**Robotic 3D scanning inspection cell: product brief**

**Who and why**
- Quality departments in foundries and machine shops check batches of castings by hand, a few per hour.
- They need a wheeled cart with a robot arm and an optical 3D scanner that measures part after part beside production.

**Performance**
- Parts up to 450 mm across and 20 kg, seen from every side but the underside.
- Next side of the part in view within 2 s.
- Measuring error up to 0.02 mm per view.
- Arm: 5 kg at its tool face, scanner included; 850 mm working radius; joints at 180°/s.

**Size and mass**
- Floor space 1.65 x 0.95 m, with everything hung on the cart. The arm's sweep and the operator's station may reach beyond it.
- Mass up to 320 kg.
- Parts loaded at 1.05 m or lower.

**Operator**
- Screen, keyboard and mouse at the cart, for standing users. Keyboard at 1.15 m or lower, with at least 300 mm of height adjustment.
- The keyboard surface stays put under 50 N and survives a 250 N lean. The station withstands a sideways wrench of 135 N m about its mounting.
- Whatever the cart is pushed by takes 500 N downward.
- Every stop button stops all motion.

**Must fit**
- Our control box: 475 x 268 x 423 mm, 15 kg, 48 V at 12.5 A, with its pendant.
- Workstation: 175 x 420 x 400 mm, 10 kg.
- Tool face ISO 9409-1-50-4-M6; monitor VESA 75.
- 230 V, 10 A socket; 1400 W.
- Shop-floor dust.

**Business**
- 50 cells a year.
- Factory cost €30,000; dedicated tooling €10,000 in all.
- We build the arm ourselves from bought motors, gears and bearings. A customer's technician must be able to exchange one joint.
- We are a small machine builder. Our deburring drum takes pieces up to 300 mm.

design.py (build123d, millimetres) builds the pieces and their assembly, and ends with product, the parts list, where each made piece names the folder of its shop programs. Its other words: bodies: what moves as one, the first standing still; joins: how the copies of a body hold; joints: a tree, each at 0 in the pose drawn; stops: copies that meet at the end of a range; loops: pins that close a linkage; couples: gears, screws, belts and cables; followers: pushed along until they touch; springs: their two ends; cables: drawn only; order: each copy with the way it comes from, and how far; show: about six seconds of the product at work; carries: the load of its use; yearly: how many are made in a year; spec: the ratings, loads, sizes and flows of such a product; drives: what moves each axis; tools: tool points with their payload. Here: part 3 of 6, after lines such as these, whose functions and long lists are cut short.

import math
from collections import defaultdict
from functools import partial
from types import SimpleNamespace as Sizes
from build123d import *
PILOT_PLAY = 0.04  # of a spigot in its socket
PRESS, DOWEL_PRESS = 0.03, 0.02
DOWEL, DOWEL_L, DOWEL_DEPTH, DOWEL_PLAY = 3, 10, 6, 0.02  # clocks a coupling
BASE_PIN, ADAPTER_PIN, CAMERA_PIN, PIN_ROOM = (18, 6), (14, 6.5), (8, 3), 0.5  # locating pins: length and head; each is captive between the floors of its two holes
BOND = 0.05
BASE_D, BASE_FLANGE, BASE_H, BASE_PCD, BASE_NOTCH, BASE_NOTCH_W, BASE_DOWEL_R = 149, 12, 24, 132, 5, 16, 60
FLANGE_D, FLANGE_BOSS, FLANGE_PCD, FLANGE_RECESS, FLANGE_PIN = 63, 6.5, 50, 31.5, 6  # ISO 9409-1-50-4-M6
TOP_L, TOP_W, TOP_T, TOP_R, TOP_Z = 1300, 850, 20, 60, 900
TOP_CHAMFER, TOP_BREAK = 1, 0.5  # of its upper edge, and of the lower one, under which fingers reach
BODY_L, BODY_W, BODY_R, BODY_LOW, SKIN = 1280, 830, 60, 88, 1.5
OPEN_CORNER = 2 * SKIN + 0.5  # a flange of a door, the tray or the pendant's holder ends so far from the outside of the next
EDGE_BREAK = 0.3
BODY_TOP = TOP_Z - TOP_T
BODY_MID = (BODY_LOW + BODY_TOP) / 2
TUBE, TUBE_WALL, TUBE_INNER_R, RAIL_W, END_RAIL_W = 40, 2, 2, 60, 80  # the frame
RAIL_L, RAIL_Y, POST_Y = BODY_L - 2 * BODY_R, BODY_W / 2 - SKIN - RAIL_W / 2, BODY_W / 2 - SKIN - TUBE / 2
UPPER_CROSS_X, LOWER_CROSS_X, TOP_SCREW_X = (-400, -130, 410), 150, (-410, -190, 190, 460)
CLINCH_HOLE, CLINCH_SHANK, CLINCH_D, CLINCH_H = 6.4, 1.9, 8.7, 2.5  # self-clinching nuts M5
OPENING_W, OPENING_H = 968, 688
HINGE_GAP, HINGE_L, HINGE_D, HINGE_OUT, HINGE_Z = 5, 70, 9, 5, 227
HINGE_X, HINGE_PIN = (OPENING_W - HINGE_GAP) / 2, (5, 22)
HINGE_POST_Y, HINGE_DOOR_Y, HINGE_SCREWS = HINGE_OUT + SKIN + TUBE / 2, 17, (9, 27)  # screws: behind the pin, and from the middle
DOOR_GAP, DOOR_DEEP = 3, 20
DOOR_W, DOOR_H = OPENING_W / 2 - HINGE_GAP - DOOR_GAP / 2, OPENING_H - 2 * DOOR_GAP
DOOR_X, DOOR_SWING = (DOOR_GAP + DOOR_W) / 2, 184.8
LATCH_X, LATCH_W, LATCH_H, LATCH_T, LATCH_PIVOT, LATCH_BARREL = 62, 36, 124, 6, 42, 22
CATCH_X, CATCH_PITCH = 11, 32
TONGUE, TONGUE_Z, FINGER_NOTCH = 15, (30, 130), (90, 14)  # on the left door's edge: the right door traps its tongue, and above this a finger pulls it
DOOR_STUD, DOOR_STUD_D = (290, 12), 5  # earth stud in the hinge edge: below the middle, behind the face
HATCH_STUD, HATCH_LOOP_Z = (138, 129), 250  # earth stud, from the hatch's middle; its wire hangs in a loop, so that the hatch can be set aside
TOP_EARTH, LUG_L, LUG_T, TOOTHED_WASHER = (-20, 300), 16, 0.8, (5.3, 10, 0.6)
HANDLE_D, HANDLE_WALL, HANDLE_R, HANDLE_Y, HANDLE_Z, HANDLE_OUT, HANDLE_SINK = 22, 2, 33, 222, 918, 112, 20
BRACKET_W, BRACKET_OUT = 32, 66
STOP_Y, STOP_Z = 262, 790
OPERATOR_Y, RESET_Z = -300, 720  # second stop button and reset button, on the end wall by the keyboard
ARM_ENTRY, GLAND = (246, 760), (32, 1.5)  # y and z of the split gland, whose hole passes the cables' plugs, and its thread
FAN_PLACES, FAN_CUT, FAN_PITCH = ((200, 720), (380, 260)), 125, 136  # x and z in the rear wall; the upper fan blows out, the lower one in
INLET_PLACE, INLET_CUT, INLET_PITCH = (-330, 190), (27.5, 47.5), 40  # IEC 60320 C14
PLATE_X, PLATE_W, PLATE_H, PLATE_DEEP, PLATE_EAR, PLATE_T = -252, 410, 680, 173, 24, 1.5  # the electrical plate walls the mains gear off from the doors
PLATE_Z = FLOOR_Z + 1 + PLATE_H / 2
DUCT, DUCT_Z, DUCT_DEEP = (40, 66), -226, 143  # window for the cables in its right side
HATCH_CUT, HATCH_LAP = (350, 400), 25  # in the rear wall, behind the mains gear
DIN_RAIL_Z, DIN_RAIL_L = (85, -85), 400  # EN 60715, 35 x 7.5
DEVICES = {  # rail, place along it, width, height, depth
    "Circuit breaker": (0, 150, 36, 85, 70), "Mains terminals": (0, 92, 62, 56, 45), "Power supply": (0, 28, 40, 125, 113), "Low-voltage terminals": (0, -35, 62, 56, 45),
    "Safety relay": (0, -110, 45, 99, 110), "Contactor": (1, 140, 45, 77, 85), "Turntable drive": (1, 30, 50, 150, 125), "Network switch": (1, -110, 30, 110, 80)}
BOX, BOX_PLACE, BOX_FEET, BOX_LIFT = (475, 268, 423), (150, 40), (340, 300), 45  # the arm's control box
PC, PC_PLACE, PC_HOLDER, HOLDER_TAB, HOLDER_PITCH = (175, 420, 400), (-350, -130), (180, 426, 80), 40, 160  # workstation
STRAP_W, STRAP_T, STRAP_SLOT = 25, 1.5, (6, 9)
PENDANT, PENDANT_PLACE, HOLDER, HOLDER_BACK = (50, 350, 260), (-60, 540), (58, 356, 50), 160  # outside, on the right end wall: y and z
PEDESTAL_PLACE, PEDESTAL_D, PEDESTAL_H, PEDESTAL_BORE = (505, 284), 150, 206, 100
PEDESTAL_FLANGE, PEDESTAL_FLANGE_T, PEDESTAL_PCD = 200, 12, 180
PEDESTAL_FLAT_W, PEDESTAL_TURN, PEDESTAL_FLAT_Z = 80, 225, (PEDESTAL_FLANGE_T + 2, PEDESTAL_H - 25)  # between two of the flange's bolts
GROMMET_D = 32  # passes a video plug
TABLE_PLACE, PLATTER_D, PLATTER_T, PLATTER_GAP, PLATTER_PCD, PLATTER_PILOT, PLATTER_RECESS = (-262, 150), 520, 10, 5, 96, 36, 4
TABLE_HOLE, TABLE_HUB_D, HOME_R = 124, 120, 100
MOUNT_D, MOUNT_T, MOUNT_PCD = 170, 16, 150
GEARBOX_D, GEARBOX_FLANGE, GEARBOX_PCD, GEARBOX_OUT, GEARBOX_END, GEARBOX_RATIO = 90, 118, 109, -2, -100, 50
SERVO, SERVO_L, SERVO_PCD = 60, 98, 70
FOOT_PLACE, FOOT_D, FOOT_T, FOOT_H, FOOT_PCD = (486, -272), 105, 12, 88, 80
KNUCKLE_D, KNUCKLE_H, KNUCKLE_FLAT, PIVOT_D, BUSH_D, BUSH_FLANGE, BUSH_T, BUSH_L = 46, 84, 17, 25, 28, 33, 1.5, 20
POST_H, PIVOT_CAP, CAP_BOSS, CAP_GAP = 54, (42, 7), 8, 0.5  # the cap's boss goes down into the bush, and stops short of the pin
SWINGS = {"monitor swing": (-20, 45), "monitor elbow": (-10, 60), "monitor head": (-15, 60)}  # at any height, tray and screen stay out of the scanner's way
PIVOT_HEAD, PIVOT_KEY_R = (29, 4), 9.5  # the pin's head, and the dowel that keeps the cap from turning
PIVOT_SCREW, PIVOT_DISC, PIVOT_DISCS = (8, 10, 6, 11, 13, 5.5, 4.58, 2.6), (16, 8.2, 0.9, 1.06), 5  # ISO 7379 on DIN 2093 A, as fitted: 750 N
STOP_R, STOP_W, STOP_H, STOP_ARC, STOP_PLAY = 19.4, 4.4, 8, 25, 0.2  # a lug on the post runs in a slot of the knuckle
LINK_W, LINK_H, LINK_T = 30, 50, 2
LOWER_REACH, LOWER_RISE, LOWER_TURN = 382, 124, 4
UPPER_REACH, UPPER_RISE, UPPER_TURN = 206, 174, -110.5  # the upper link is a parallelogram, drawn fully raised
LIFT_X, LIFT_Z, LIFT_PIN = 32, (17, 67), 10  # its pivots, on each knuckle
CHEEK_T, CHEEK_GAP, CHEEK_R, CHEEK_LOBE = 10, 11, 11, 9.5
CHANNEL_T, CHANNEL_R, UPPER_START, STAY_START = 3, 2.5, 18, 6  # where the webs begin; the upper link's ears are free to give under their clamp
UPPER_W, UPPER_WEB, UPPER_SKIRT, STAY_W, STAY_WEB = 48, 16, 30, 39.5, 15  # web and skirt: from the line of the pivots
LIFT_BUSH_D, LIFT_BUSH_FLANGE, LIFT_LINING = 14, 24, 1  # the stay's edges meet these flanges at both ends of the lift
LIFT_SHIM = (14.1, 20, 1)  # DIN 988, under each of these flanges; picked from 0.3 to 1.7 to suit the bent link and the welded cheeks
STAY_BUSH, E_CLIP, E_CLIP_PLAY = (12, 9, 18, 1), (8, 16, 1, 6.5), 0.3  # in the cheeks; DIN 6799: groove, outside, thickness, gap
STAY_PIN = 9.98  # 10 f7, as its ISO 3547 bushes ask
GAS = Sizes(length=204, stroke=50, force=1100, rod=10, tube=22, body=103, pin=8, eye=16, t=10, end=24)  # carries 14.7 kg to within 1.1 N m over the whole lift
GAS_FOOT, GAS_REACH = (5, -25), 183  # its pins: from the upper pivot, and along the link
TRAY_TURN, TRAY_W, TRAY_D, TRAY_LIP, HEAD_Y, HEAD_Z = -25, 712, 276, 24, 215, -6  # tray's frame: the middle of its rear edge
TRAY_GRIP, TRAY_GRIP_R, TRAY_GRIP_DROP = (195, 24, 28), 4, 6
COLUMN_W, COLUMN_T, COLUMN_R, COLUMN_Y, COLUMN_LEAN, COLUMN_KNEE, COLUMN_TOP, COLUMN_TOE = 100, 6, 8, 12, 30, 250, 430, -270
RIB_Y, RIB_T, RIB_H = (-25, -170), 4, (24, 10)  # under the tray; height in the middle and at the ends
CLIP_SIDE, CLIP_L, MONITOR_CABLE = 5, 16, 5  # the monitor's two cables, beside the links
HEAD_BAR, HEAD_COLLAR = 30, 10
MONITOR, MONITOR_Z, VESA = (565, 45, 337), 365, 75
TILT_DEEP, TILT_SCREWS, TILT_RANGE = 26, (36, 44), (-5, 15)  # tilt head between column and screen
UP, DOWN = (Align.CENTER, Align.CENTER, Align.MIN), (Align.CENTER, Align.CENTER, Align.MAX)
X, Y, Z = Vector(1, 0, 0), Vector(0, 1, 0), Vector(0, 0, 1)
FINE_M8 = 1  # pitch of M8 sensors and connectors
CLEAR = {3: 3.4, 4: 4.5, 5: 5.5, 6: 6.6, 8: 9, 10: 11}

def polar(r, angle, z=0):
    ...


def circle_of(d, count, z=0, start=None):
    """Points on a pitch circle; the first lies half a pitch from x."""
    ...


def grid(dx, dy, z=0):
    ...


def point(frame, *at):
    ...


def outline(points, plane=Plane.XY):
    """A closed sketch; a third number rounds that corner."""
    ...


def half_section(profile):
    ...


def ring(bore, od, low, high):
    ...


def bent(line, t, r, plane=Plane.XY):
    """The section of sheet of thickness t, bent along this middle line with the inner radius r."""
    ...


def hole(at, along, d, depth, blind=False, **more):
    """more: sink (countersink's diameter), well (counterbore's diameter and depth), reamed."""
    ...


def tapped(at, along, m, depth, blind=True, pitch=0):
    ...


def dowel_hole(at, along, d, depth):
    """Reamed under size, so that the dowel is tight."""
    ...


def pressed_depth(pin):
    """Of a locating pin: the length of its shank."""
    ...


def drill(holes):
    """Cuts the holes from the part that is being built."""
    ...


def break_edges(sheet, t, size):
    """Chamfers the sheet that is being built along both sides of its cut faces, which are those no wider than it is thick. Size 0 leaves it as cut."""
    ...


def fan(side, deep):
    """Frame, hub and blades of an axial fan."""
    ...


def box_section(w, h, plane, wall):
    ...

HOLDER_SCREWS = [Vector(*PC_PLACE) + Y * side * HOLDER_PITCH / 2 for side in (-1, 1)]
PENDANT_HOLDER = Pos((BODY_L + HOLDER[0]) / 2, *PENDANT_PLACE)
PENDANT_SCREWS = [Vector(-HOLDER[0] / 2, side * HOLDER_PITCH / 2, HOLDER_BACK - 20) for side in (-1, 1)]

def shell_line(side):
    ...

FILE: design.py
def front_shell_holes():
    return ([hole((-BODY_L / 2, y, BODY_TOP - TUBE / 2), X, CLEAR[8], SKIN) for y in (-HANDLE_Y, HANDLE_Y)]
            + [hole((-BODY_L / 2, STOP_Y, STOP_Z), X, 22.3, SKIN), hole((BODY_L / 2, *ARM_ENTRY), -X, GLAND[0] + 0.3, SKIN)]
            + [hole((BODY_L / 2, OPERATOR_Y, z), -X, 22.3, SKIN) for z in (STOP_Z, RESET_Z)] + [hole(point(PENDANT_HOLDER, p), -X, CLINCH_HOLE, SKIN) for p in PENDANT_SCREWS])


def make_front_shell(edge=EDGE_BREAK):
    with BuildPart() as part:
        extrude(bent(shell_line(-1), SKIN, BODY_R - SKIN, Plane.XY.offset(BODY_LOW)), BODY_TOP - BODY_LOW)
        with Locations((0, -BODY_W / 2, BODY_MID)):
            Box(OPENING_W, 4 * SKIN, OPENING_H, mode=Mode.SUBTRACT)
        break_edges(part, SKIN, edge)
        drill(front_shell_holes())
    return part.part


def on_rear(x, z):
    """A frame on the rear wall's outside, with z outward and y up."""
    return Location(Plane((x, BODY_W / 2, z), x_dir=-X, z_dir=Y))


PLATE_SCREWS = grid(PLATE_W + PLATE_EAR, PLATE_H - 120)
HATCH_SCREWS = [Vector(x * (HATCH_CUT[0] + HATCH_LAP) / 2, y * (HATCH_CUT[1] + HATCH_LAP) / 2) for x in (-1, 1) for y in (-1, 0, 1)]


def rear_cutouts():
    return [(place, (FAN_CUT, FAN_CUT)) for place in FAN_PLACES] + [(INLET_PLACE, INLET_CUT), ((PLATE_X, PLATE_Z), HATCH_CUT)]


def rear_shell_holes():
    pilots = [point(on_rear(*place), p) for place in FAN_PLACES for p in grid(FAN_PITCH, FAN_PITCH)] + [point(on_rear(*INLET_PLACE), side * INLET_PITCH / 2, 0, 0) for side in (-1, 1)]
    return [hole(p, -Y, 2.3, SKIN) for p in pilots] + [hole(point(on_rear(PLATE_X, PLATE_Z), p), -Y, d, SKIN) for spots, d in ((PLATE_SCREWS, CLEAR[5]), (HATCH_SCREWS, CLINCH_HOLE)) for p in spots]


def make_rear_shell(edge=EDGE_BREAK):
    with BuildPart() as part:
        extrude(bent(shell_line(1), SKIN, BODY_R - SKIN, Plane.XY.offset(BODY_LOW)), BODY_TOP - BODY_LOW)
        for place, size in rear_cutouts():
            with Locations(on_rear(*place)):
                Box(*size, 4 * SKIN, mode=Mode.SUBTRACT)
        break_edges(part, SKIN, edge)
        drill(rear_shell_holes())
    return part.part


def make_rear_hatch(edge=EDGE_BREAK):
    with BuildPart() as part:
        with BuildSketch():
            RectangleRounded(*[side + 2 * HATCH_LAP for side in HATCH_CUT], 6)
        extrude(amount=SKIN)
        break_edges(part, SKIN, edge)
        drill([hole(p, Z, CLEAR[5], SKIN) for p in HATCH_SCREWS] + [hole(HATCH_STUD, Z, DOOR_STUD_D, SKIN)])
    return part.part


def pan_section(width, deep, plane):
    x = (width - SKIN) / 2
    return bent([(-x, deep), (-x, SKIN / 2), (x, SKIN / 2), (x, deep)], SKIN, SKIN, plane)


def door_holes(side):
    """A door lies on its face, with x to the right as it hangs and y down."""
    holes = [hole((side * DOOR_W / 2, z - dz, HINGE_DOOR_Y - HINGE_OUT), -side * X, CLEAR[4], SKIN) for z in (-HINGE_Z, HINGE_Z) for dz in HINGE_SCREWS]
    holes += [hole((side * DOOR_W / 2, *DOOR_STUD), -side * X, DOOR_STUD_D, SKIN)]
    if side > 0:
        holes += [hole((LATCH_X - DOOR_X, y, 0), Z, d, SKIN) for y, d in ((-LATCH_PIVOT, LATCH_BARREL + 0.4), (0, CLEAR[4]), (LATCH_PIVOT, CLEAR[4]))]
    return holes


def door(side, edge_break):
    with BuildPart() as part:
        extrude(pan_section(DOOR_W, DOOR_DEEP, Plane.XZ), DOOR_H / 2 - OPEN_CORNER, both=True)
        extrude(pan_section(DOOR_H, DOOR_DEEP, Plane.YZ), DOOR_W / 2 - OPEN_CORNER, both=True)
        edge, (low, high) = -side * DOOR_W / 2, TONGUE_Z
        notches = [(low - 4, high + 4, SKIN + 0.3)] if side > 0 else [(low - 3, high, 6), (high, high + FINGER_NOTCH[0], FINGER_NOTCH[1])]
        for start, end, deep in notches:
            with Locations((edge, -(start + end) / 2, DOOR_DEEP - deep)):
                Box(4 * SKIN, end - start, deep, align=UP, mode=Mode.SUBTRACT)
        if side < 0:
            line = [(edge - SKIN / 2, DOOR_DEEP / 2), (edge - SKIN / 2, DOOR_DEEP - SKIN / 2), (edge + TONGUE, DOOR_DEEP - SKIN / 2)]
            extrude(bent(line, SKIN, SKIN, Plane.XZ.offset(low)), high - low, dir=-Y)
        break_edges(part, SKIN, edge_break)
        drill(door_holes(side))
    return part.part


def make_left_door(edge=EDGE_BREAK):
    return door(-1, edge)


def make_right_door(edge=EDGE_BREAK):
    return door(1, edge)


def hinge_post_holes(side):
    """A lift-off hinge's frame: z up the pin, y into the cabinet; the post lies toward side * x."""
    return [hole((side * (1 - HINGE_GAP / 2), HINGE_POST_Y, -z), side * X, CLEAR[4], HINGE_GAP, sink=9) for z in HINGE_SCREWS]


def make_hinge_post_leaf(side):
    near, far, deep = side * (1 - HINGE_GAP / 2), side * HINGE_GAP / 2, HINGE_POST_Y + 7
    with BuildPart() as part:
        revolve(half_section([(0, -HINGE_L / 2), (HINGE_D / 2, -HINGE_L / 2, 1), (HINGE_D / 2, 0), (HINGE_PIN[0] / 2, 0), (HINGE_PIN[0] / 2, HINGE_PIN[1], 1), (0, HINGE_PIN[1])]), Axis.Z)
        extrude(outline([(near, 0), (far, 0), (far, deep), (near, deep)], Plane.XY.offset(-1)), 2 - HINGE_L / 2)
        drill(hinge_post_holes(side))
    return part.part


def hinge_door_holes(side):
    return [tapped((-side * HINGE_GAP / 2, HINGE_DOOR_Y, z), side * X, 4, HINGE_GAP - 0.5, False) for z in HINGE_SCREWS]


def make_hinge_door_leaf(side):
    near, far, deep = -side * HINGE_GAP / 2, side * (HINGE_GAP / 2 - 0.5), HINGE_OUT + DOOR_DEEP
    with BuildPart() as part:
        revolve(half_section([(0, 0), (HINGE_D / 2, 0), (HINGE_D / 2, HINGE_L / 2, 1), (0, HINGE_L / 2)]), Axis.Z)
        extrude(outline([(near, 0), (far, 0), (far, deep), (near, deep)], Plane.XY.offset(1)), HINGE_L / 2 - 2)
        drill(hinge_door_holes(side) + [hole((0, 0, 0), Z, HINGE_PIN[0] + 0.15, HINGE_PIN[1] + 1)])
    return part.part


LATCH_REACH = DOOR_DEEP + TUBE + 1  # the cam lies 1 behind the centre post; the catch draws the door shut


def latch_plate_holes():
    return [tapped((0, y, 0), -Z, 4, LATCH_T - 0.8, False) for y in (LATCH_PIVOT, 2 * LATCH_PIVOT)]


def make_latch_plate():
    """The latch's frame lies on the door's face at the spindle, with z inward and y down."""
    with BuildPart() as part:
        with BuildSketch():
            with Locations((0, LATCH_PIVOT)):
                SlotOverall(LATCH_H, LATCH_W, rotation=90)
        extrude(amount=-LATCH_T)
        chamfer(part.faces().sort_by(Axis.Z)[0].edges(), 1.5)
        Cylinder(LATCH_BARREL / 2, 40, align=UP)
        Hole(6.05)
        drill(latch_plate_holes())
    return part.part


def latch_spindle_hole():
    return [tapped((0, 0, LATCH_REACH + 2.8), -Z, 5, 10)]


def make_latch_handle():
    with BuildPart() as part:
        with BuildSketch(Plane.XY.offset(-LATCH_T - 0.1)):
            with Locations((0, LATCH_PIVOT)):
                SlotOverall(LATCH_H - 14, LATCH_W - 14, rotation=90)
        extrude(amount=-4)
        fillet(part.faces().sort_by(Axis.Z)[0].edges(), 2)
        revolve(ring(0, 12, -LATCH_T - 1, LATCH_REACH), Axis.Z)
        Box(8, 8, LATCH_REACH + 2.8, align=UP)
        drill(latch_spindle_hole())
    return part.part


def make_latch_cam():
    with BuildPart() as part:
        with BuildSketch(Plane.XY.offset(LATCH_REACH)):
            with Locations((-22, 0)):
                SlotOverall(64, 20)
            Rectangle(8.1, 8.1, mode=Mode.SUBTRACT)
        extrude(amount=3)
    return part.part


def make_door_catch():
    with BuildPart() as part:
        Box(12, 46, DOOR_DEEP - SKIN, align=UP)
        drill([hole((0, y * CATCH_PITCH / 2, DOOR_DEEP - SKIN), -Z, CLEAR[3], DOOR_DEEP, well=(7, DOOR_DEEP - SKIN - 4)) for y in (-1, 1)])
    return part.part


MONITOR_LEAD = Vector(*FOOT_PLACE) + polar(75, 60)  # the monitor's cables go down behind the foot, the scanner's through the pedestal
GROMMETS = [MONITOR_LEAD, Vector(*PEDESTAL_PLACE)]
PEDESTAL_DOWELS = circle_of(PEDESTAL_PCD, 2, 0, 45)


def top_outline():
    return [(a * TOP_L / 2, b * TOP_W / 2, TOP_R) for a, b in ((-1, -1), (1, -1), (1, 1), (-1, 1))]


def top_holes():
    table, foot, pedestal = Vector(*TABLE_PLACE), Vector(*FOOT_PLACE), Vector(*PEDESTAL_PLACE)
    return ([tapped((x, y, 0), Z, 8, 12) for x in TOP_SCREW_X for y in (-RAIL_Y, RAIL_Y)] + [tapped(table + p, Z, 6, 11) for p in circle_of(MOUNT_PCD, 4, 0, 0)]
            + [tapped(table + Y * HOME_R, Z, 8, TOP_T, False, FINE_M8), tapped((*TOP_EARTH, 0), Z, 5, 9)] + [tapped(pedestal + p, Z, 10, TOP_T, False) for p in circle_of(PEDESTAL_PCD, 4, 0, 0)]
            + [hole(foot + p, Z, CLEAR[6], TOP_T) for p in circle_of(FOOT_PCD, 4)] + [dowel_hole(pedestal + p + Z * TOP_T, -Z, 8, 12) for p in PEDESTAL_DOWELS])


def make_top():
    with BuildPart() as part:
        extrude(outline(top_outline()), TOP_T)
        with Locations((*TABLE_PLACE, TOP_T)):
            Hole(TABLE_HOLE / 2)
        with Locations(*[p + Z * TOP_T for p in GROMMETS]):
            Hole(GROMMET_D / 2)
        chamfer(part.faces().sort_by(Axis.Z)[-1].outer_wire().edges(), TOP_CHAMFER)
        chamfer(part.faces().sort_by(Axis.Z)[0].outer_wire().edges(), TOP_BREAK)
        drill(top_holes())
    return part.part


def make_handle():
    root = HANDLE_SINK - BRACKET_OUT
    with BuildPart() as part:
        with BuildLine() as path:
            FilletPolyline((root, -HANDLE_Y), (-HANDLE_OUT, -HANDLE_Y), (-HANDLE_OUT, HANDLE_Y), (root, HANDLE_Y), radius=HANDLE_R)
        with BuildSketch(Plane((root, -HANDLE_Y, 0), z_dir=-X)):
            Circle(HANDLE_D / 2)
            Circle(HANDLE_D / 2 - HANDLE_WALL, mode=Mode.SUBTRACT)
        sweep(path=path.wire())
    return part.part


def bracket_outline():
    """From the wall, round the edge of the top, up to the handle; z = 0 at its bolt."""
    z = HANDLE_Z - BODY_TOP + TUBE / 2
    return [(0, -18), (0, 18), (-13, 18, 6.5), (-13, 36, 4), (-40, z + 16, 8), (-BRACKET_OUT, z + 16, 2), (-BRACKET_OUT, z - 16, 2), (-28, -18, 6)]


def bracket_holes():
    return [tapped((0, 0, 0), -X, 8, 21), hole((-BRACKET_OUT, 0, HANDLE_Z - BODY_TOP + TUBE / 2), X, HANDLE_D + 0.4, HANDLE_SINK)]


def make_handle_bracket():
    with BuildPart() as part:
        extrude(outline(bracket_outline(), Plane.XZ), BRACKET_W / 2, both=True)
        drill(bracket_holes())
    return part.part


def make_stop_body():
    with BuildPart() as part:
        revolve(outline([(0, -13), (11, -13), (11, 0), (14.75, 0), (14.75, 11, 1.2), (9.15, 11), (9.15, 5), (0, 5)], Plane.XZ), Axis.Z)
    return part.part


def make_stop_head():
    with BuildPart() as part:
        revolve(outline([(0, 10), (9, 10), (9, 20), (20, 20, 1.5), (20, 39, 9), (0, 39)], Plane.XZ), Axis.Z)
    return part.part


def make_stop_nut():
    with BuildPart() as part:
        revolve(ring(22, 29, -SKIN - 6, -SKIN), Axis.Z)
        with PolarLocations(14.5, 12):
            Cylinder(1.4, 20, mode=Mode.SUBTRACT)
    return part.part


def make_reset_button():
    with BuildPart() as part:
        revolve(outline([(0, -13), (11, -13), (11, 0), (14.75, 0), (14.75, 11, 1.2), (12, 11), (12, 9), (11.5, 9), (11.5, 10.5, 1), (0, 10.5)], Plane.XZ), Axis.Z)
        with Locations((0, 0, -13)):
            Box(10, 18, 30, align=DOWN)
    return part.part


def make_stop_contacts():
    with BuildPart() as part:
        with Locations((0, 0, -13)):
            Box(29.5, 29.5, 6, align=DOWN)
        with Locations((0, 0, -19)):
            with GridLocations(10, 0, 2, 1):
                Box(9.7, 38, 28, align=DOWN)
    return part.part


# ================================================================ inside the cabinet
def plate_line():
    """The plate's frame lies on the face that carries the gear, with z toward the rear wall and y up."""
    x, t = PLATE_W / 2 - PLATE_T / 2, PLATE_T / 2
    half = [(PLATE_W / 2 + PLATE_EAR, PLATE_DEEP - t), (x, PLATE_DEEP - t), (x, -t)]
    return [(-a, b) for a, b in half] + half[::-1]


DIN_RAIL_SCREWS = [Vector(x * (DIN_RAIL_L / 2 - 8), y) for y in DIN_RAIL_Z for x in (-1, 1)]
EARTH_SCREW = Vector(180, 0)
DUCT_PLANE = Plane((-PLATE_W / 2, DUCT_Z, DUCT_DEEP), x_dir=Z, z_dir=-X)


def plate_holes():
    return [hole(p + Z * PLATE_DEEP, -Z, CLINCH_HOLE, PLATE_T) for p in PLATE_SCREWS] + [hole(p, -Z, CLINCH_HOLE, PLATE_T) for p in DIN_RAIL_SCREWS + [EARTH_SCREW]]


def make_electrical_plate():
    with BuildPart() as part:
        extrude(bent(plate_line(), PLATE_T, PLATE_T, Plane.XZ), PLATE_H / 2, both=True)
        with BuildSketch(DUCT_PLANE):
            RectangleRounded(*DUCT, 5)
        extrude(amount=-PLATE_T, mode=Mode.SUBTRACT)
        drill(plate_holes())
    return part.part


def make_duct_grommet():
    w, h = DUCT
    with BuildPart() as part:
        for rim, low, high in ((0, -4, 0), (3, 0, 2)):
            with BuildSketch(Plane.XY.offset(low)):
                RectangleRounded(w + 2 * rim, h + 2 * rim, 5 + rim)
                RectangleRounded(w - 3, h - 3, 3.5, mode=Mode.SUBTRACT)
            extrude(amount=high - low)
    return part.part


def make_din_rail():
    with BuildPart() as part:
        extrude(bent([(-17.5, 7), (-13, 7), (-13, 0.5), (13, 0.5), (13, 7), (17.5, 7)], 1, 0.5, Plane.YZ), DIN_RAIL_L / 2, both=True)
        with Locations(*[(x * (DIN_RAIL_L / 2 - 8), 0, 1) for x in (-1, 1)]):
            Hole(CLEAR[5] / 2)
    return part.part


def make_device(name):
    """A unit that clips on the rail, with a row of terminals above and below its face."""
    _, _, w, h, deep = DEVICES[name]
    with BuildPart() as part:
        extrude(outline([(-h / 2, 4), (h / 2, 4), (h / 2, deep - 16), (h / 2 - 14, deep - 16), (h / 2 - 14, deep), (14 - h / 2, deep), (14 - h / 2, deep - 16), (-h / 2, deep - 16)], Plane.YZ), w / 2, both=True)
        extrude(outline([(-18, 4), (18, 4), (16.9, 6.5), (17.5, 6.5), (17.5, 7.5), (-17.5, 7.5), (-17.5, 6.5), (-16.9, 6.5)], Plane.YZ), w, both=True, mode=Mode.SUBTRACT)
        with Locations((0, 0, deep - 16)):
            with GridLocations(7.5, h - 14, int(w // 7.5), 2):
                Hole(2.2, 5)
    return part.part


def make_earth_lug():
    with BuildPart() as part:
        with BuildSketch():
            Circle(5)
            Rectangle(LUG_L, 4, align=(Align.MAX, Align.CENTER))
            Circle(2.65, mode=Mode.SUBTRACT)
        extrude(amount=LUG_T)
    return part.part

def make_filter_fan():
    with BuildPart() as part:
        with BuildSketch():
            RectangleRounded(FAN_PITCH + 14, FAN_PITCH + 14, 6)
        extrude(amount=5)
        Box(FAN_CUT - 1, FAN_CUT - 1, 12, align=DOWN)
        with GridLocations(0, 11, 1, 10):
            Box(FAN_CUT - 14, 6, 30, mode=Mode.SUBTRACT)  # louvres
        add(Pos(0, 0, -37) * fan(120, 25))
        drill([hole(p, Z, 3.2, 5) for p in grid(FAN_PITCH, FAN_PITCH)])
    return part.part


def make_mains_inlet():
    with BuildPart() as part:
        with BuildSketch():
            RectangleRounded(31, 51.5, 2)
            SlotOverall(50, 12)
        extrude(amount=3)
        Box(INLET_CUT[0] - 0.4, INLET_CUT[1] - 0.4, 24, align=DOWN)
        with Locations((0, -12, 3)):
            Box(24, 16.5, 17, align=DOWN, mode=Mode.SUBTRACT)
            with Locations((-7, -2, -4), (0, 2, -2), (7, -2, -4)):
                Box(2, 4, 16, align=DOWN)
        with Locations(Location((0, 14, 3), (0, 9, 0))):
            Box(19, 13, 6)  # rocker
        drill([hole((x * INLET_PITCH / 2, 0, 0), Z, 3.2, 3) for x in (-1, 1)])
    return part.part


def make_control_box():
    w, d, h = BOX
    with BuildPart() as part:
        with BuildSketch(Plane.XZ):
            with Locations((0, BOX_LIFT + h / 2)):
                RectangleRounded(w, h, 12)
        extrude(amount=d / 2, both=True)
        with BuildSketch(Plane.XZ.offset(d / 2 - 18)):  # the door's seam
            with Locations((0, BOX_LIFT + h / 2)):
                Rectangle(w + 2, h + 2)
                RectangleRounded(w - 6, h - 6, 9, mode=Mode.SUBTRACT)
        extrude(amount=2, mode=Mode.SUBTRACT)
        with GridLocations(BOX_FEET[0], 0, 2, 1):
            Box(36, BOX_FEET[1] + 20, 4, align=UP)
            Box(36, d - 40, BOX_LIFT, align=UP)
        extrude(bent([(-70, BOX_LIFT + h), (-60, BOX_LIFT + h + 38), (60, BOX_LIFT + h + 38), (70, BOX_LIFT + h)], 14, 10, Plane.XZ), 11, both=True)  # handle
        for side in (-1, 1):
            with Locations(*[(side * w / 2, 20, BOX_LIFT + 90 + 14 * k) for k in range(7)]):
                Box(6, 110, 7, mode=Mode.SUBTRACT)  # filter grilles
        drill([hole(p, Z, CLEAR[5], 4) for p in grid(*BOX_FEET)])
    return part.part


def make_workstation():
    w, d, h = PC
    with BuildPart() as part:
        with Locations((0, 0, 8)):
            Box(w, d, h - 8, align=UP)
        fillet(part.edges().filter_by(Axis.Y), 4)
        with GridLocations(w - 40, d - 60, 2, 2):
            Cylinder(12, 8, align=UP)  # feet
        with Locations(*[(0, -d / 2, 40 + 16 * k) for k in range(12)]):
            Box(w - 40, 6, 8, mode=Mode.SUBTRACT)
    return part.part


def make_workstation_holder():
    (w, length, high), (low, top) = PC_HOLDER, STRAP_SLOT
    with BuildPart() as part:
        extrude(pan_section(w, high, Plane.XZ), length / 2 - 2 * SKIN, both=True)
        extrude(pan_section(length, HOLDER_TAB, Plane.YZ), w / 2 - 2 * SKIN, both=True)
        with Locations((0, 0, low)):
            Box(w, STRAP_W + 3, top - low, align=UP, mode=Mode.SUBTRACT)
        drill([hole(p - Vector(*PC_PLACE), Z, CLEAR[5], SKIN) for p in HOLDER_SCREWS])
    return part.part


def make_strap():
    """Through the holder's slots, and over the workstation."""
    low, top = STRAP_SLOT[1], SKIN + PC[2]
    with BuildPart() as part:
        with BuildSketch(Plane.XZ):
            with Locations((0, (low + top) / 2)):
                RectangleRounded(PC_HOLDER[0] + 2 * STRAP_T, top - low + 2 * STRAP_T, STRAP_T)
                Rectangle(PC_HOLDER[0], top - low, mode=Mode.SUBTRACT)
        extrude(amount=STRAP_W / 2, both=True)
        with Locations((0, 0, top)):
            Box(40, STRAP_W + 8, 10, align=UP)  # cam buckle
    return part.part


def make_pendant_holder(edge=EDGE_BREAK):
    w, length, lip = HOLDER
    x = (w - SKIN) / 2
    with BuildPart() as part:
        extrude(bent([(-x, HOLDER_BACK), (-x, SKIN / 2), (x, SKIN / 2), (x, lip)], SKIN, SKIN, Plane.XZ), length / 2 - OPEN_CORNER, both=True)
        extrude(pan_section(length, HOLDER_TAB, Plane.YZ), w / 2 - OPEN_CORNER, both=True)
        break_edges(part, SKIN, edge)
        drill([hole(p, X, CLEAR[5], SKIN) for p in PENDANT_SCREWS])
    return part.part


def make_pendant():
    t, w, h = PENDANT
    with BuildPart() as part:
        with BuildSketch(Plane.YZ.offset(-t / 2)):
            with Locations((0, h / 2)):
                RectangleRounded(w - 12, h - 12, 14)
                with GridLocations(w - 40, h - 40, 2, 2):
                    RectangleRounded(40, 40, 10)  # bumpers
                with GridLocations(w / 5, h - 12, 3, 2):
                    SlotOverall(12, 5, rotation=90)  # ribs round the rim
                with GridLocations(w - 12, h / 4, 2, 2):
                    SlotOverall(12, 5)
        extrude(amount=t)
        with Locations((-t / 2, 25, h / 2)):
            Box(6, 246, 185, mode=Mode.SUBTRACT)  # 12-inch touchscreen
        with Locations(Location((-t / 2, -135, 165), (0, -90, 0))):
            Cylinder(20, 22, align=UP)  # stop button
        with Locations(Location((-t / 2, -135, 212), (0, -90, 0))):
            Cylinder(11, 3, align=UP)  # power button
    return part.part


# ================================================================ pedestal and turntable
PEDESTAL_FLAT = math.sqrt(PEDESTAL_D ** 2 - PEDESTAL_FLAT_W ** 2) / 2  # from the axis


def pedestal_profile():
    return [(PEDESTAL_BORE / 2, 0), (PEDESTAL_FLANGE / 2, 0, 0.5), (PEDESTAL_FLANGE / 2, PEDESTAL_FLANGE_T, 1), (PEDESTAL_D / 2 + 2, PEDESTAL_FLANGE_T), (PEDESTAL_D / 2, PEDESTAL_FLANGE_T + 2),
            (PEDESTAL_D / 2, PEDESTAL_H, 1), (PEDESTAL_BORE / 2, PEDESTAL_H)]


def pedestal_holes():
    """Its flat faces +x."""
    turned = lambda spots: [p.rotate(Axis.Z, -PEDESTAL_TURN) for p in spots]
    return ([hole(p, Z, CLEAR[10], PEDESTAL_FLANGE_T) for p in turned(circle_of(PEDESTAL_PCD, 4, 0, 0))] + [tapped(p, -Z, 8, 16) for p in turned(circle_of(BASE_PCD, 4, PEDESTAL_H))]
            + [dowel_hole(p, -Z, 8, pressed_depth(BASE_PIN)) for p in turned(circle_of(2 * BASE_DOWEL_R, 2, PEDESTAL_H))] + [hole(p, Z, 8 + DOWEL_PLAY, 7, True, reamed=True) for p in turned(PEDESTAL_DOWELS)])


def make_pedestal():
    with BuildPart() as part:
        revolve(half_section(pedestal_profile()), Axis.Z)
        low, high = PEDESTAL_FLAT_Z
        with Locations((PEDESTAL_FLAT, 0, low)):
            Box(PEDESTAL_D, PEDESTAL_D, high - low, align=(Align.MIN, Align.CENTER, Align.MIN), mode=Mode.SUBTRACT)
        drill(pedestal_holes())
    return part.part


# The turntable's frame lies in the underside of the top.
PLATTER_Z, TABLE_HUB_Z = TOP_T + PLATTER_GAP, 8


def mount_profile():
    pilot = (TABLE_HOLE - 0.1) / 2
    return [(GEARBOX_D / 2, -MOUNT_T, 0.5), (MOUNT_D / 2, -MOUNT_T, 1), (MOUNT_D / 2, 0, 0.5), (pilot, 0), (pilot, 4, 0.8), (GEARBOX_D / 2, 4, 0.5)]


def mount_holes():
    return [hole(p, Z, CLEAR[6], MOUNT_T) for p in circle_of(MOUNT_PCD, 4, -MOUNT_T, 0)] + [tapped(p, Z, 5, 10) for p in circle_of(GEARBOX_PCD, 4, -MOUNT_T, 0)]


def make_turntable_mount():
    with BuildPart() as part:
        revolve(half_section(mount_profile()), Axis.Z)
        drill(mount_holes())
    return part.part


def gearbox_motor_holes():
    return [tapped(p, Z, 5, 10) for p in circle_of(SERVO_PCD, 4, GEARBOX_END)]


def make_gearbox_housing():
    r, flange = GEARBOX_D / 2 - 0.01, -MOUNT_T - 8
    with BuildPart() as part:
        revolve(half_section([(25, GEARBOX_END), (r, GEARBOX_END, 1), (r, flange), (GEARBOX_FLANGE / 2, flange, 0.5), (GEARBOX_FLANGE / 2, -MOUNT_T), (r, -MOUNT_T), (r, GEARBOX_OUT - 4, 0.8),
                              (FLANGE_D / 2 + 0.3, GEARBOX_OUT - 4), (FLANGE_D / 2 + 0.3, -40.3), (12.3, -40.3), (12.3, GEARBOX_END + 4), (25, GEARBOX_END + 4)]), Axis.Z)
        drill([hole(p, Z, CLEAR[5], 8) for p in circle_of(GEARBOX_PCD, 4, flange, 0)] + gearbox_motor_holes())
    return part.part


def gearbox_output_holes():
    return [tapped(p, -Z, 6, 11) for p in circle_of(FLANGE_PCD, 4, GEARBOX_OUT)]


def make_gearbox_output():
    with BuildPart() as part:
        revolve(half_section([(0, -40), (FLANGE_D / 2, -40), (FLANGE_D / 2, GEARBOX_OUT, 0.5), (FLANGE_RECESS / 2, GEARBOX_OUT, 0.5), (FLANGE_RECESS / 2, GEARBOX_OUT - 6), (0, GEARBOX_OUT - 6)]), Axis.Z)
        drill(gearbox_output_holes())
    return part.part


def make_gearbox_input():
    with BuildPart() as part:
        revolve(half_section([(7, GEARBOX_END + 6, 0.5), (12, GEARBOX_END + 6), (12, -40.5), (0, -40.5), (0, GEARBOX_END + 30), (7, GEARBOX_END + 30)]), Axis.Z)
        with Locations((7, 0, GEARBOX_END)):
            Box(4.6, 5, 30, align=UP, mode=Mode.SUBTRACT)  # keyway
    return part.part


def make_servo_case():
    with BuildPart() as part:
        with BuildSketch():
            RectangleRounded(SERVO, SERVO, 3)
        extrude(amount=-SERVO_L)
        with Locations(*circle_of(SERVO_PCD + 8, 4, -7)):
            Cylinder(10, SERVO_L, align=DOWN, mode=Mode.SUBTRACT)  # room for the screws
        Cylinder(24.99, 3, align=UP)
        with Locations((0, SERVO / 2, -25), (0, SERVO / 2, -80)):
            Box(20, 24, 18)  # sockets for motor and encoder
        revolve(ring(0, 14.2, -60, 3), Axis.Z, mode=Mode.SUBTRACT)
        drill([hole(p, -Z, CLEAR[5], 7) for p in circle_of(SERVO_PCD, 4)])
    return part.part


def make_servo_shaft():
    with BuildPart() as part:
        revolve(half_section([(0, -59.9), (7, -59.9), (7, 30, 0.5), (0, 30)]), Axis.Z)
        with Locations((6.5, 0, 8)):
            Box(5, 5, 20, align=UP)  # key
    return part.part


def table_hub_profile():
    low, high = (FLANGE_RECESS - PILOT_PLAY) / 2, (PLATTER_PILOT - PILOT_PLAY) / 2
    return [(0, GEARBOX_OUT - 4), (low, GEARBOX_OUT - 4, 0.5), (low, GEARBOX_OUT), (FLANGE_D / 2, GEARBOX_OUT, 0.5), (FLANGE_D / 2, TABLE_HUB_Z), (TABLE_HUB_D / 2, TABLE_HUB_Z, 0.5), (TABLE_HUB_D / 2, PLATTER_Z, 0.5),
            (high, PLATTER_Z), (high, PLATTER_Z + 3, 0.5), (0, PLATTER_Z + 3)]


def table_hub_holes():
    return ([hole(p, -Z, CLEAR[6], PLATTER_Z - GEARBOX_OUT, well=(10.5, 11)) for p in circle_of(FLANGE_PCD, 4, PLATTER_Z)] + [tapped(p, -Z, 6, PLATTER_Z - TABLE_HUB_Z, False) for p in circle_of(PLATTER_PCD, 4, PLATTER_Z, 0)])


def make_turntable_hub():
    with BuildPart() as part:
        revolve(half_section(table_hub_profile()), Axis.Z)
        drill(table_hub_holes())
    return part.part


def platter_holes():
    return [hole(p, -Z, CLEAR[6], PLATTER_T, sink=13.8) for p in circle_of(PLATTER_PCD, 4, PLATTER_T, 0)]


def platter_flag_hole():
    return [dowel_hole((0, HOME_R, 0), Z, 6, 6)]


def make_platter():
    with BuildPart() as part:
        Cylinder(PLATTER_D / 2, PLATTER_T, align=UP)
        chamfer(part.edges().filter_by(GeomType.CIRCLE).sort_by(Axis.Z)[-1], 1)
        Cylinder(PLATTER_PILOT / 2, PLATTER_RECESS, align=UP, mode=Mode.SUBTRACT)
        drill(platter_holes() + platter_flag_hole())
    return part.part


def make_home_sensor():
    with BuildPart() as part:
        revolve(half_section([(0, -22), (4, -22, 0.5), (4, TOP_T + 1, 0.4), (0, TOP_T + 1)]), Axis.Z)
    return part.part


def make_workpiece():
    """A cast cam cover, as a customer would bring it."""
    with BuildPart() as part:
        with BuildSketch():
            RectangleRounded(240, 372, 14)
        extrude(amount=10)
        for x, r, z in ((-62, 42, 22), (46, 42, 22)):
            extrude(outline([(x - r, 5), (x + r, 5), (x + r, z + r, r - 1), (x - r, z + r, r - 1)], Plane.XZ.offset(10)), 135, both=True)
            for y in (-95, -20, 55):
                extrude(outline([(x - r - 4, 5), (x + r + 4, 5), (x + r + 4, z + r + 4, r), (x - r - 4, z + r + 4, r)], Plane.XZ.offset(-y)), 4, both=True)
        extrude(outline([(-146, 5), (96, 5), (96, 56, 20), (36, 96, 40), (-146, 96, 6)], Plane.XZ.offset(-152)), 30, both=True)  # timing case
        extrude(outline([(-4, 5), (116, 5), (112, 84, 52), (2, 84, 52)], Plane.XZ.offset(176)), 8, both=True)
        extrude(outline([(-104, 5), (100, 5), (92, 42, 15), (-96, 42, 15)], Plane.XZ.offset(155)), 20, both=True)
        with Locations(Location((-70, -168, 30), (90, 0, 0))):
            Cylinder(23, 36)
        with Locations(*[(x, y, 0) for x in (-111, 111) for y in (-135, -58, 18, 95)]):
            Cylinder(8, 24, align=UP)
        with Locations((-136, 168, 88), (-80, 170, 88), (0, 130, 84)):
            Cylinder(8, 20, align=UP)
        with Locations(*[(-10, y, 0) for y in (-130, -58, 18, 95)]):
            Cylinder(13, 62, align=UP)  # plug wells
        drill([hole((-70, -186, 30), Y, 32, 30), hole((48, -184, 32), Y, 22, 12)] + [hole((-10, y, 62), -Z, 17, 30) for y in (-130, -58, 18, 95)])
        with Locations((0, -10, 0)):
            Box(190, 290, 28, align=UP, mode=Mode.SUBTRACT)
    return part.part


# ================================================================ the monitor arm
PIN_H = KNUCKLE_H + 2 * BUSH_T - CAP_BOSS - CAP_GAP
LOWER_SLOPE = math.degrees(math.atan2(LOWER_RISE, LOWER_REACH - 2 * KNUCKLE_FLAT))
UPPER_SLOPE = math.degrees(math.atan2(UPPER_RISE, UPPER_REACH - 2 * LIFT_X))
LIFT_L = math.hypot(UPPER_RISE, UPPER_REACH - 2 * LIFT_X)
WIDEST_SWING = max(high - low for low, high in SWINGS.values())


def pivot_pin_profile():
    """It goes into its post from below; z = 0 at the post's top."""
    r, (head, t) = (PIVOT_D - BOND) / 2, PIVOT_HEAD
    return [(0, -POST_H), (head / 2, -POST_H, 0.5), (head / 2, t - POST_H), (r, t - POST_H), (r, PIN_H, 1), (0, PIN_H)]


def pivot_pin_holes():
    return [tapped((0, 0, PIN_H), -Z, PIVOT_SCREW[2], PIVOT_SCREW[3] + 2), dowel_hole((PIVOT_KEY_R, 0, PIN_H), -Z, DOWEL, 5.5)]


def make_pivot_pin():
    with BuildPart() as part:
        revolve(half_section(pivot_pin_profile()), Axis.Z)
        drill(pivot_pin_holes())
    return part.part


def pivot_seat(z, low, stop_ring):
    """The top at z and the bore for the pin. stop_ring: with the ring from which the stop lug is milled."""
    (head, t), outer, inner, high = PIVOT_HEAD, STOP_R + STOP_W / 2, STOP_R - STOP_W / 2, z + BUSH_T + STOP_H
    lug = [(outer, z), (outer, high), (inner, high), (inner, z)] * stop_ring
    return lug + [(PIVOT_D / 2, z, 0.5), (PIVOT_D / 2, z - POST_H + t, 0.5), (head / 2 + 0.25, z - POST_H + t), (head / 2 + 0.25, low)]


def lug_arc(name, angle, sense=1):
    """Start and end of the lug that gives a pivot its swing; angle: of the slot's middle, as drawn. sense: -1 where the post turns in the knuckle."""
    low, high = SWINGS[name]
    middle, half = angle + sense * (low + high) / 2, STOP_ARC + (WIDEST_SWING - high + low) / 2
    return middle - half, middle + half


def stop_lug(z, start, end):
    with BuildPart() as lug:
        with BuildSketch(Plane.XY.offset(z)):
            SlotArc(CenterArc((0, 0), STOP_R, start, end - start), STOP_W)
        extrude(amount=BUSH_T + STOP_H)
    return lug.part


def foot_profile(stop_ring=False):
    return [(FOOT_D / 2, 0), (FOOT_D / 2, FOOT_T, 2), (33, FOOT_T), (30, FOOT_T + 8), (26, FOOT_H, 1.5)] + pivot_seat(FOOT_H, 0, stop_ring)


def foot_holes():
    return [tapped(p, Z, 6, FOOT_T, False) for p in circle_of(FOOT_PCD, 4)]


ELBOW_POST_ANGLE, HEAD_POST_ANGLE = UPPER_TURN - LOWER_TURN, UPPER_TURN - TRAY_TURN + 90
FOOT_LUG, ELBOW_LUG, HEAD_LUG = lug_arc("monitor swing", LOWER_TURN + 180), lug_arc("monitor elbow", ELBOW_POST_ANGLE), lug_arc("monitor head", HEAD_POST_ANGLE, -1)


def make_monitor_foot():
    with BuildPart() as part:
        revolve(half_section(foot_profile()), Axis.Z)
        add(stop_lug(FOOT_H, *FOOT_LUG))
        drill(foot_holes())
    return part.part


def post_profile(stop_ring=False):
    return [(KNUCKLE_D / 2, -POST_H, 1), (KNUCKLE_D / 2, 0, 0.5)] + pivot_seat(0, -POST_H, stop_ring)


def pivot_post(lug, collar):
    """Its link is welded to the flat at +x, below the collar."""
    with BuildPart() as part:
        revolve(half_section(post_profile()), Axis.Z)
        with Locations((KNUCKLE_FLAT, 0, -collar)):
            Box(KNUCKLE_D, KNUCKLE_D, POST_H, align=(Align.MIN, Align.CENTER, Align.MAX), mode=Mode.SUBTRACT)
        add(stop_lug(0, *lug))
    return part.part


def make_elbow_post():
    return pivot_post(ELBOW_LUG, 0)


def make_head_post():
    return pivot_post(HEAD_LUG, HEAD_COLLAR)


def knuckle_profile():
    return [(BUSH_D / 2, 0, 0.5), (KNUCKLE_D / 2, 0, 0.5), (KNUCKLE_D / 2, KNUCKLE_H, 0.5), (BUSH_D / 2, KNUCKLE_H, 0.5)]


SLOT_W, SLOT_DEPTH, SLOT_ARC = STOP_W + 2 * STOP_PLAY, STOP_H + 0.5, WIDEST_SWING / 2 + STOP_ARC - math.degrees(STOP_PLAY / STOP_R)


def make_knuckle():
    with BuildPart() as part:
        revolve(half_section(knuckle_profile()), Axis.Z)
        with Locations((KNUCKLE_FLAT, 0, 0)):
            Box(KNUCKLE_D, KNUCKLE_D, KNUCKLE_H, align=(Align.MIN, Align.CENTER, Align.MIN), mode=Mode.SUBTRACT)
        with BuildSketch():
            SlotArc(CenterArc((0, 0), STOP_R, 180 - SLOT_ARC, 2 * SLOT_ARC), SLOT_W)
        extrude(amount=SLOT_DEPTH, mode=Mode.SUBTRACT)
    return part.part


def bush_profile():
    """Its bore closes by as much as it is tight in the knuckle."""
    r, bore = (BUSH_D + 0.09) / 2, (PIVOT_D + 0.12) / 2
    return [(bore, -BUSH_T, 0.4), (BUSH_FLANGE / 2, -BUSH_T), (BUSH_FLANGE / 2, 0), (r, 0), (r, BUSH_L, 0.5), (bore, BUSH_L)]


def make_pivot_bush():
    with BuildPart() as part:
        revolve(half_section(bush_profile()), Axis.Z)
    return part.part


CAP_FLOOR = PIVOT_SCREW[1] - PIVOT_DISCS * PIVOT_DISC[3] - CAP_GAP - CAP_BOSS  # the springs stand on it, and the screw's shoulder on the pin


def pivot_cap_profile():
    (d, t), bore, boss, well = PIVOT_CAP, PIVOT_SCREW[0] / 2 + 0.1, PIVOT_D / 2 - 0.1, PIVOT_DISC[0] / 2 + 0.25
    return [(bore, -CAP_BOSS), (boss, -CAP_BOSS, 0.5), (boss, 0), (d / 2, 0), (d / 2, t, 1.5), (well, t, 0.5), (well, CAP_FLOOR), (bore, CAP_FLOOR)]


def pivot_cap_holes():
    return [hole((PIVOT_KEY_R, 0, -CAP_BOSS), Z, DOWEL + 0.1, 2.4, True)]


def make_pivot_cap():
    with BuildPart() as part:
        revolve(half_section(pivot_cap_profile()), Axis.Z)
        drill(pivot_cap_holes())
    return part.part


def make_cable_clip():
    """It sticks on by its back, at z = 0, and holds two cables that run along x."""
    with BuildPart() as part:
        Box(CLIP_L, 20, 1.5, align=UP)
        Box(CLIP_L / 2, 2 * MONITOR_CABLE + 4, CLIP_SIDE + MONITOR_CABLE / 2 + 1.5, align=UP)
        with BuildSketch(Plane.YZ):
            with Locations((0, CLIP_SIDE)):
                SlotOverall(2 * MONITOR_CABLE + 1, MONITOR_CABLE + 0.2)
        extrude(amount=CLIP_L, both=True, mode=Mode.SUBTRACT)
    return part.part


def link_span(reach, rise):
    return math.hypot(reach - 2 * KNUCKLE_FLAT, rise)


def mitred_tube(w, h, length, start, end):
    """A tube along x from the origin, with its ends cut at these angles."""
    lean = lambda angle: h * math.tan(math.radians(angle))
    with BuildPart() as part:
        extrude(box_section(w, h, Plane.YZ.offset(-2 * h), LINK_T), length + 4 * h)
        extrude(outline([(-lean(start), -h), (length - lean(end), -h), (length + lean(end), h), (lean(start), h)], Plane.XZ), w, both=True, mode=Mode.INTERSECT)
    return part.part


def make_lower_link():
    return mitred_tube(LINK_W, LINK_H, link_span(LOWER_REACH, LOWER_RISE), LOWER_SLOPE, LOWER_SLOPE)


def cheek_holes():
    low, high = LIFT_Z
    spots = (LIFT_X, low, STAY_BUSH[0]), (LIFT_X, high, LIFT_BUSH_D), (LIFT_X + GAS_FOOT[0], high + GAS_FOOT[1], GAS.pin - DOWEL_PRESS)
    return [hole((x, z, CHEEK_T), -Z, d, CHEEK_T, reamed=True) for x, z, d in spots]


def make_lift_cheek():
    """Two are welded to a knuckle's flat, with pins through their holes; it lies flat, with y up the knuckle."""
    low, high, front = LIFT_Z[0] - CHEEK_R, LIFT_Z[1] + CHEEK_R, LIFT_X + CHEEK_R - 1
    with BuildPart() as part:
        extrude(outline([(KNUCKLE_FLAT, low), (front, low, CHEEK_R), (LIFT_X + GAS_FOOT[0] + CHEEK_LOBE, LIFT_Z[1] + GAS_FOOT[1], 30), (front, high, CHEEK_R), (KNUCKLE_FLAT, high)]), CHEEK_T)
        drill(cheek_holes())
    return part.part


CHEEK_OUT = CHEEK_GAP / 2 + CHEEK_T


def lift_bush_profile():
    r, bore, flange = (LIFT_BUSH_D + PRESS) / 2, LIFT_PIN / 2 + 0.025, UPPER_W / 2 - CHANNEL_T - LIFT_LINING - LIFT_SHIM[2] - CHEEK_OUT
    return [(bore, -CHEEK_T, 0.3), (r, -CHEEK_T, 0.5), (r, 0), (LIFT_BUSH_FLANGE / 2, 0), (LIFT_BUSH_FLANGE / 2, flange, 0.5), (bore, flange, 0.3)]


def make_lift_bush():
    with BuildPart() as part:
        revolve(half_section(lift_bush_profile()), Axis.Z)
    return part.part


def channel_holes(width, *spots):
    return [hole((x, side * width / 2, 0), -side * Y, d, CHANNEL_T, reamed=True) for x, d in spots for side in (-1, 1)]


def channel(width, web, start, skirt, ear, holes, edge):
    """Along x from its first pivot, with the web on top; at each end its sides run on as ears."""
    y, z, top = (width - CHANNEL_T) / 2, web - CHANNEL_T / 2, web - CHANNEL_T - CHANNEL_R - 0.5
    end = [(start, web + 1), (start, top), (-ear, top, top - 1), (-ear, -9, 6), (ear, -skirt, 6)]
    with BuildPart() as part:
        extrude(bent([(-y, -skirt - 1), (-y, z), (y, z), (y, -skirt - 1)], CHANNEL_T, CHANNEL_R, Plane.YZ.offset(-2 * ear)), LIFT_L + 4 * ear)
        extrude(outline(end + [(LIFT_L - x, *rest) for x, *rest in end[::-1]], Plane.XZ), width, both=True, mode=Mode.INTERSECT)
        break_edges(part, CHANNEL_T, edge)
        drill(holes)
    return part.part


def upper_link_holes():
    return channel_holes(UPPER_W, (0, LIFT_PIN + DOWEL_PLAY), (LIFT_L, LIFT_PIN + DOWEL_PLAY), (GAS_REACH, GAS.pin + DOWEL_PLAY))


def make_upper_link(edge=EDGE_BREAK):
    return channel(UPPER_W, UPPER_WEB, UPPER_START, UPPER_SKIRT, 12, upper_link_holes(), edge)


def stay_holes():
    return channel_holes(STAY_W, (0, STAY_PIN - PRESS), (LIFT_L, STAY_PIN - PRESS))


def make_stay(edge=EDGE_BREAK):
    """It lies under the upper link, web down, and keeps the tray level."""
    return channel(STAY_W, STAY_WEB, STAY_START, (LIFT_Z[1] - LIFT_Z[0]) * math.cos(math.radians(UPPER_SLOPE)) - LIFT_BUSH_FLANGE / 2, 10, stay_holes(), edge)


def stay_pin_profile():
    """Tight in the stay's two sides, it turns in the cheeks' bushes; z = 0 in its middle."""
    r, end = STAY_PIN / 2, STAY_W / 2
    return [(0, -end), (r, -end, 0.5), (r, end, 0.5), (0, end)]


def stay_pin_grooves():
    """Diameter and both walls, for a clip inside each cheek; DIN 6799."""
    outer = CHEEK_GAP / 2 - E_CLIP_PLAY
    inner = outer - E_CLIP[2] - 0.05
    return [(E_CLIP[0], inner, outer), (E_CLIP[0], -outer, -inner)]


def make_stay_pin():
    with BuildPart() as part:
        revolve(half_section(stay_pin_profile()), Axis.Z)
        for d, low, high in stay_pin_grooves():
            revolve(ring(d, 2 * LIFT_PIN, low, high), Axis.Z, mode=Mode.SUBTRACT)
    return part.part


def gas_eye():
    """At the origin, with its pin along y and its neck along x."""
    with BuildPart() as eye:
        with BuildSketch(Plane.XZ):
            Circle(GAS.eye / 2)
            Rectangle(GAS.end - 3, 0.8 * GAS.eye, align=(Align.MIN, Align.CENTER))
            Circle(GAS.pin / 2 + 0.05, mode=Mode.SUBTRACT)
        extrude(amount=GAS.t / 2, both=True)
        revolve(outline([(GAS.end - 3, 0), (GAS.end - 3, 0.45 * GAS.eye), (GAS.end, 0.45 * GAS.eye), (GAS.end, 0)]), Axis.X)
    return eye.part


def make_gas_tube():
    r, bore, end = GAS.tube / 2, GAS.rod / 2 + 0.1, GAS.end + GAS.body
    with BuildPart() as part:
        add(gas_eye())
        revolve(outline([(GAS.end, 0), (GAS.end, r, 3.5), (end, r, 2), (end, bore), (GAS.end + 6, bore), (GAS.end + 6, 0)]), Axis.X)
    return part.part


def make_gas_rod():
    end = GAS.length - GAS.end - GAS.stroke - 8
    with BuildPart() as part:
        add(gas_eye())
        revolve(outline([(GAS.end, 0), (GAS.end, GAS.rod / 2), (end, GAS.rod / 2), (end, 0)]), Axis.X)
    return part.part


COLUMN_LOW = -SKIN - COLUMN_T / 2
COLUMN_BACK = COLUMN_Y + (COLUMN_KNEE - COLUMN_LOW) * math.tan(math.radians(COLUMN_LEAN))
HEAD_BAR_START = Vector(0, HEAD_Y - KNUCKLE_FLAT, HEAD_Z - (POST_H + HEAD_COLLAR) / 2 - 2)
HEAD_BAR_L = (HEAD_BAR_START - Vector(0, COLUMN_Y, COLUMN_LOW)).dot(Vector(0, math.cos(math.radians(COLUMN_LEAN)), -math.sin(math.radians(COLUMN_LEAN)))) - COLUMN_T / 2


def make_head_bar():
    return mitred_tube(HEAD_BAR, HEAD_BAR, HEAD_BAR_L, COLUMN_LEAN, 0)


def column_line():
    return [(COLUMN_TOE, COLUMN_LOW), (COLUMN_Y, COLUMN_LOW), (COLUMN_BACK, COLUMN_KNEE), (COLUMN_BACK, COLUMN_TOP)]


def column_holes():
    return [hole((p.X, COLUMN_BACK + COLUMN_T / 2, MONITOR_Z + p.Y), -Y, CLEAR[5], COLUMN_T) for p in grid(*TILT_SCREWS)]


def make_monitor_column(edge=EDGE_BREAK):
    with BuildPart() as part:
        extrude(bent(column_line(), COLUMN_T, COLUMN_R, Plane.YZ), COLUMN_W / 2, both=True)
        break_edges(part, COLUMN_T, edge)
        drill(column_holes())
    return part.part


def tray_holes():
    return [hole((x * 70, TRAY_D / 2, 15), -Y, CLEAR[4], SKIN) for x in (-1, 1)]


def make_keyboard_tray(edge=EDGE_BREAK):
    """It lies on its face, with the front lip at +y."""
    with BuildPart() as part:
        extrude(pan_section(TRAY_W, TRAY_LIP / 2, Plane.XZ.offset(TRAY_D / 2)), OPEN_CORNER - TRAY_D)
        extrude(bent([(0, SKIN / 2), (TRAY_D / 2 - SKIN / 2, SKIN / 2), (TRAY_D / 2 - SKIN / 2, TRAY_LIP)], SKIN, SKIN, Plane.YZ), TRAY_W / 2 - OPEN_CORNER, both=True)
        break_edges(part, SKIN, edge)
        drill(tray_holes())
    return part.part


def rib_outline():
    """It bears on the tray's underside, and is notched over the column's toe."""
    notch, end = COLUMN_W / 2 + 0.3, TRAY_W / 2 - 4 * SKIN
    half = [(notch, -SKIN - COLUMN_T), (notch, -SKIN), (end, -SKIN), (end, -RIB_H[1], 3), (notch + 40, -RIB_H[0])]
    return half + [(-x, *rest) for x, *rest in half[::-1]]


def make_tray_rib(edge=EDGE_BREAK):
    with BuildPart() as part:
        extrude(outline(rib_outline(), Plane.XZ), RIB_T)
        break_edges(part, RIB_T, edge)
    return part.part


TRAY_GRIP_CENTRE = (0, (TRAY_D + TRAY_GRIP[1]) / 2, TRAY_GRIP_DROP + TRAY_GRIP[2] / 2)


def tray_grip_holes():
    return [tapped(h.at, Y, 4, 10) for h in tray_holes()]


def make_tray_grip():
    w, d, h = TRAY_GRIP
    with BuildPart() as part:
        with BuildSketch(Plane.YZ):
            with Locations(TRAY_GRIP_CENTRE[1:]):
                RectangleRounded(d, h, TRAY_GRIP_R)
        extrude(amount=w / 2, both=True)
        drill(tray_grip_holes())
    return part.part


TILT_AXLE = Plane((0, 0, -TILT_DEEP / 2), x_dir=Y, z_dir=-X)  # in the screen's frame


def tilt_base_holes():
    return [tapped(p, Z, 5, 4, False) for p in grid(*TILT_SCREWS, -TILT_DEEP)]


def make_tilt_base():
    with BuildPart() as part:
        with BuildSketch(Plane.XY.offset(-TILT_DEEP)):
            RectangleRounded(50, 60, 5)
        extrude(amount=4)
        with BuildSketch(TILT_AXLE):
            Circle(7)
            Rectangle(14, TILT_DEEP / 2 - 1, align=(Align.CENTER, Align.MIN))
            Circle(4.05, mode=Mode.SUBTRACT)
        extrude(amount=20, both=True)
        drill(tilt_base_holes())
    return part.part
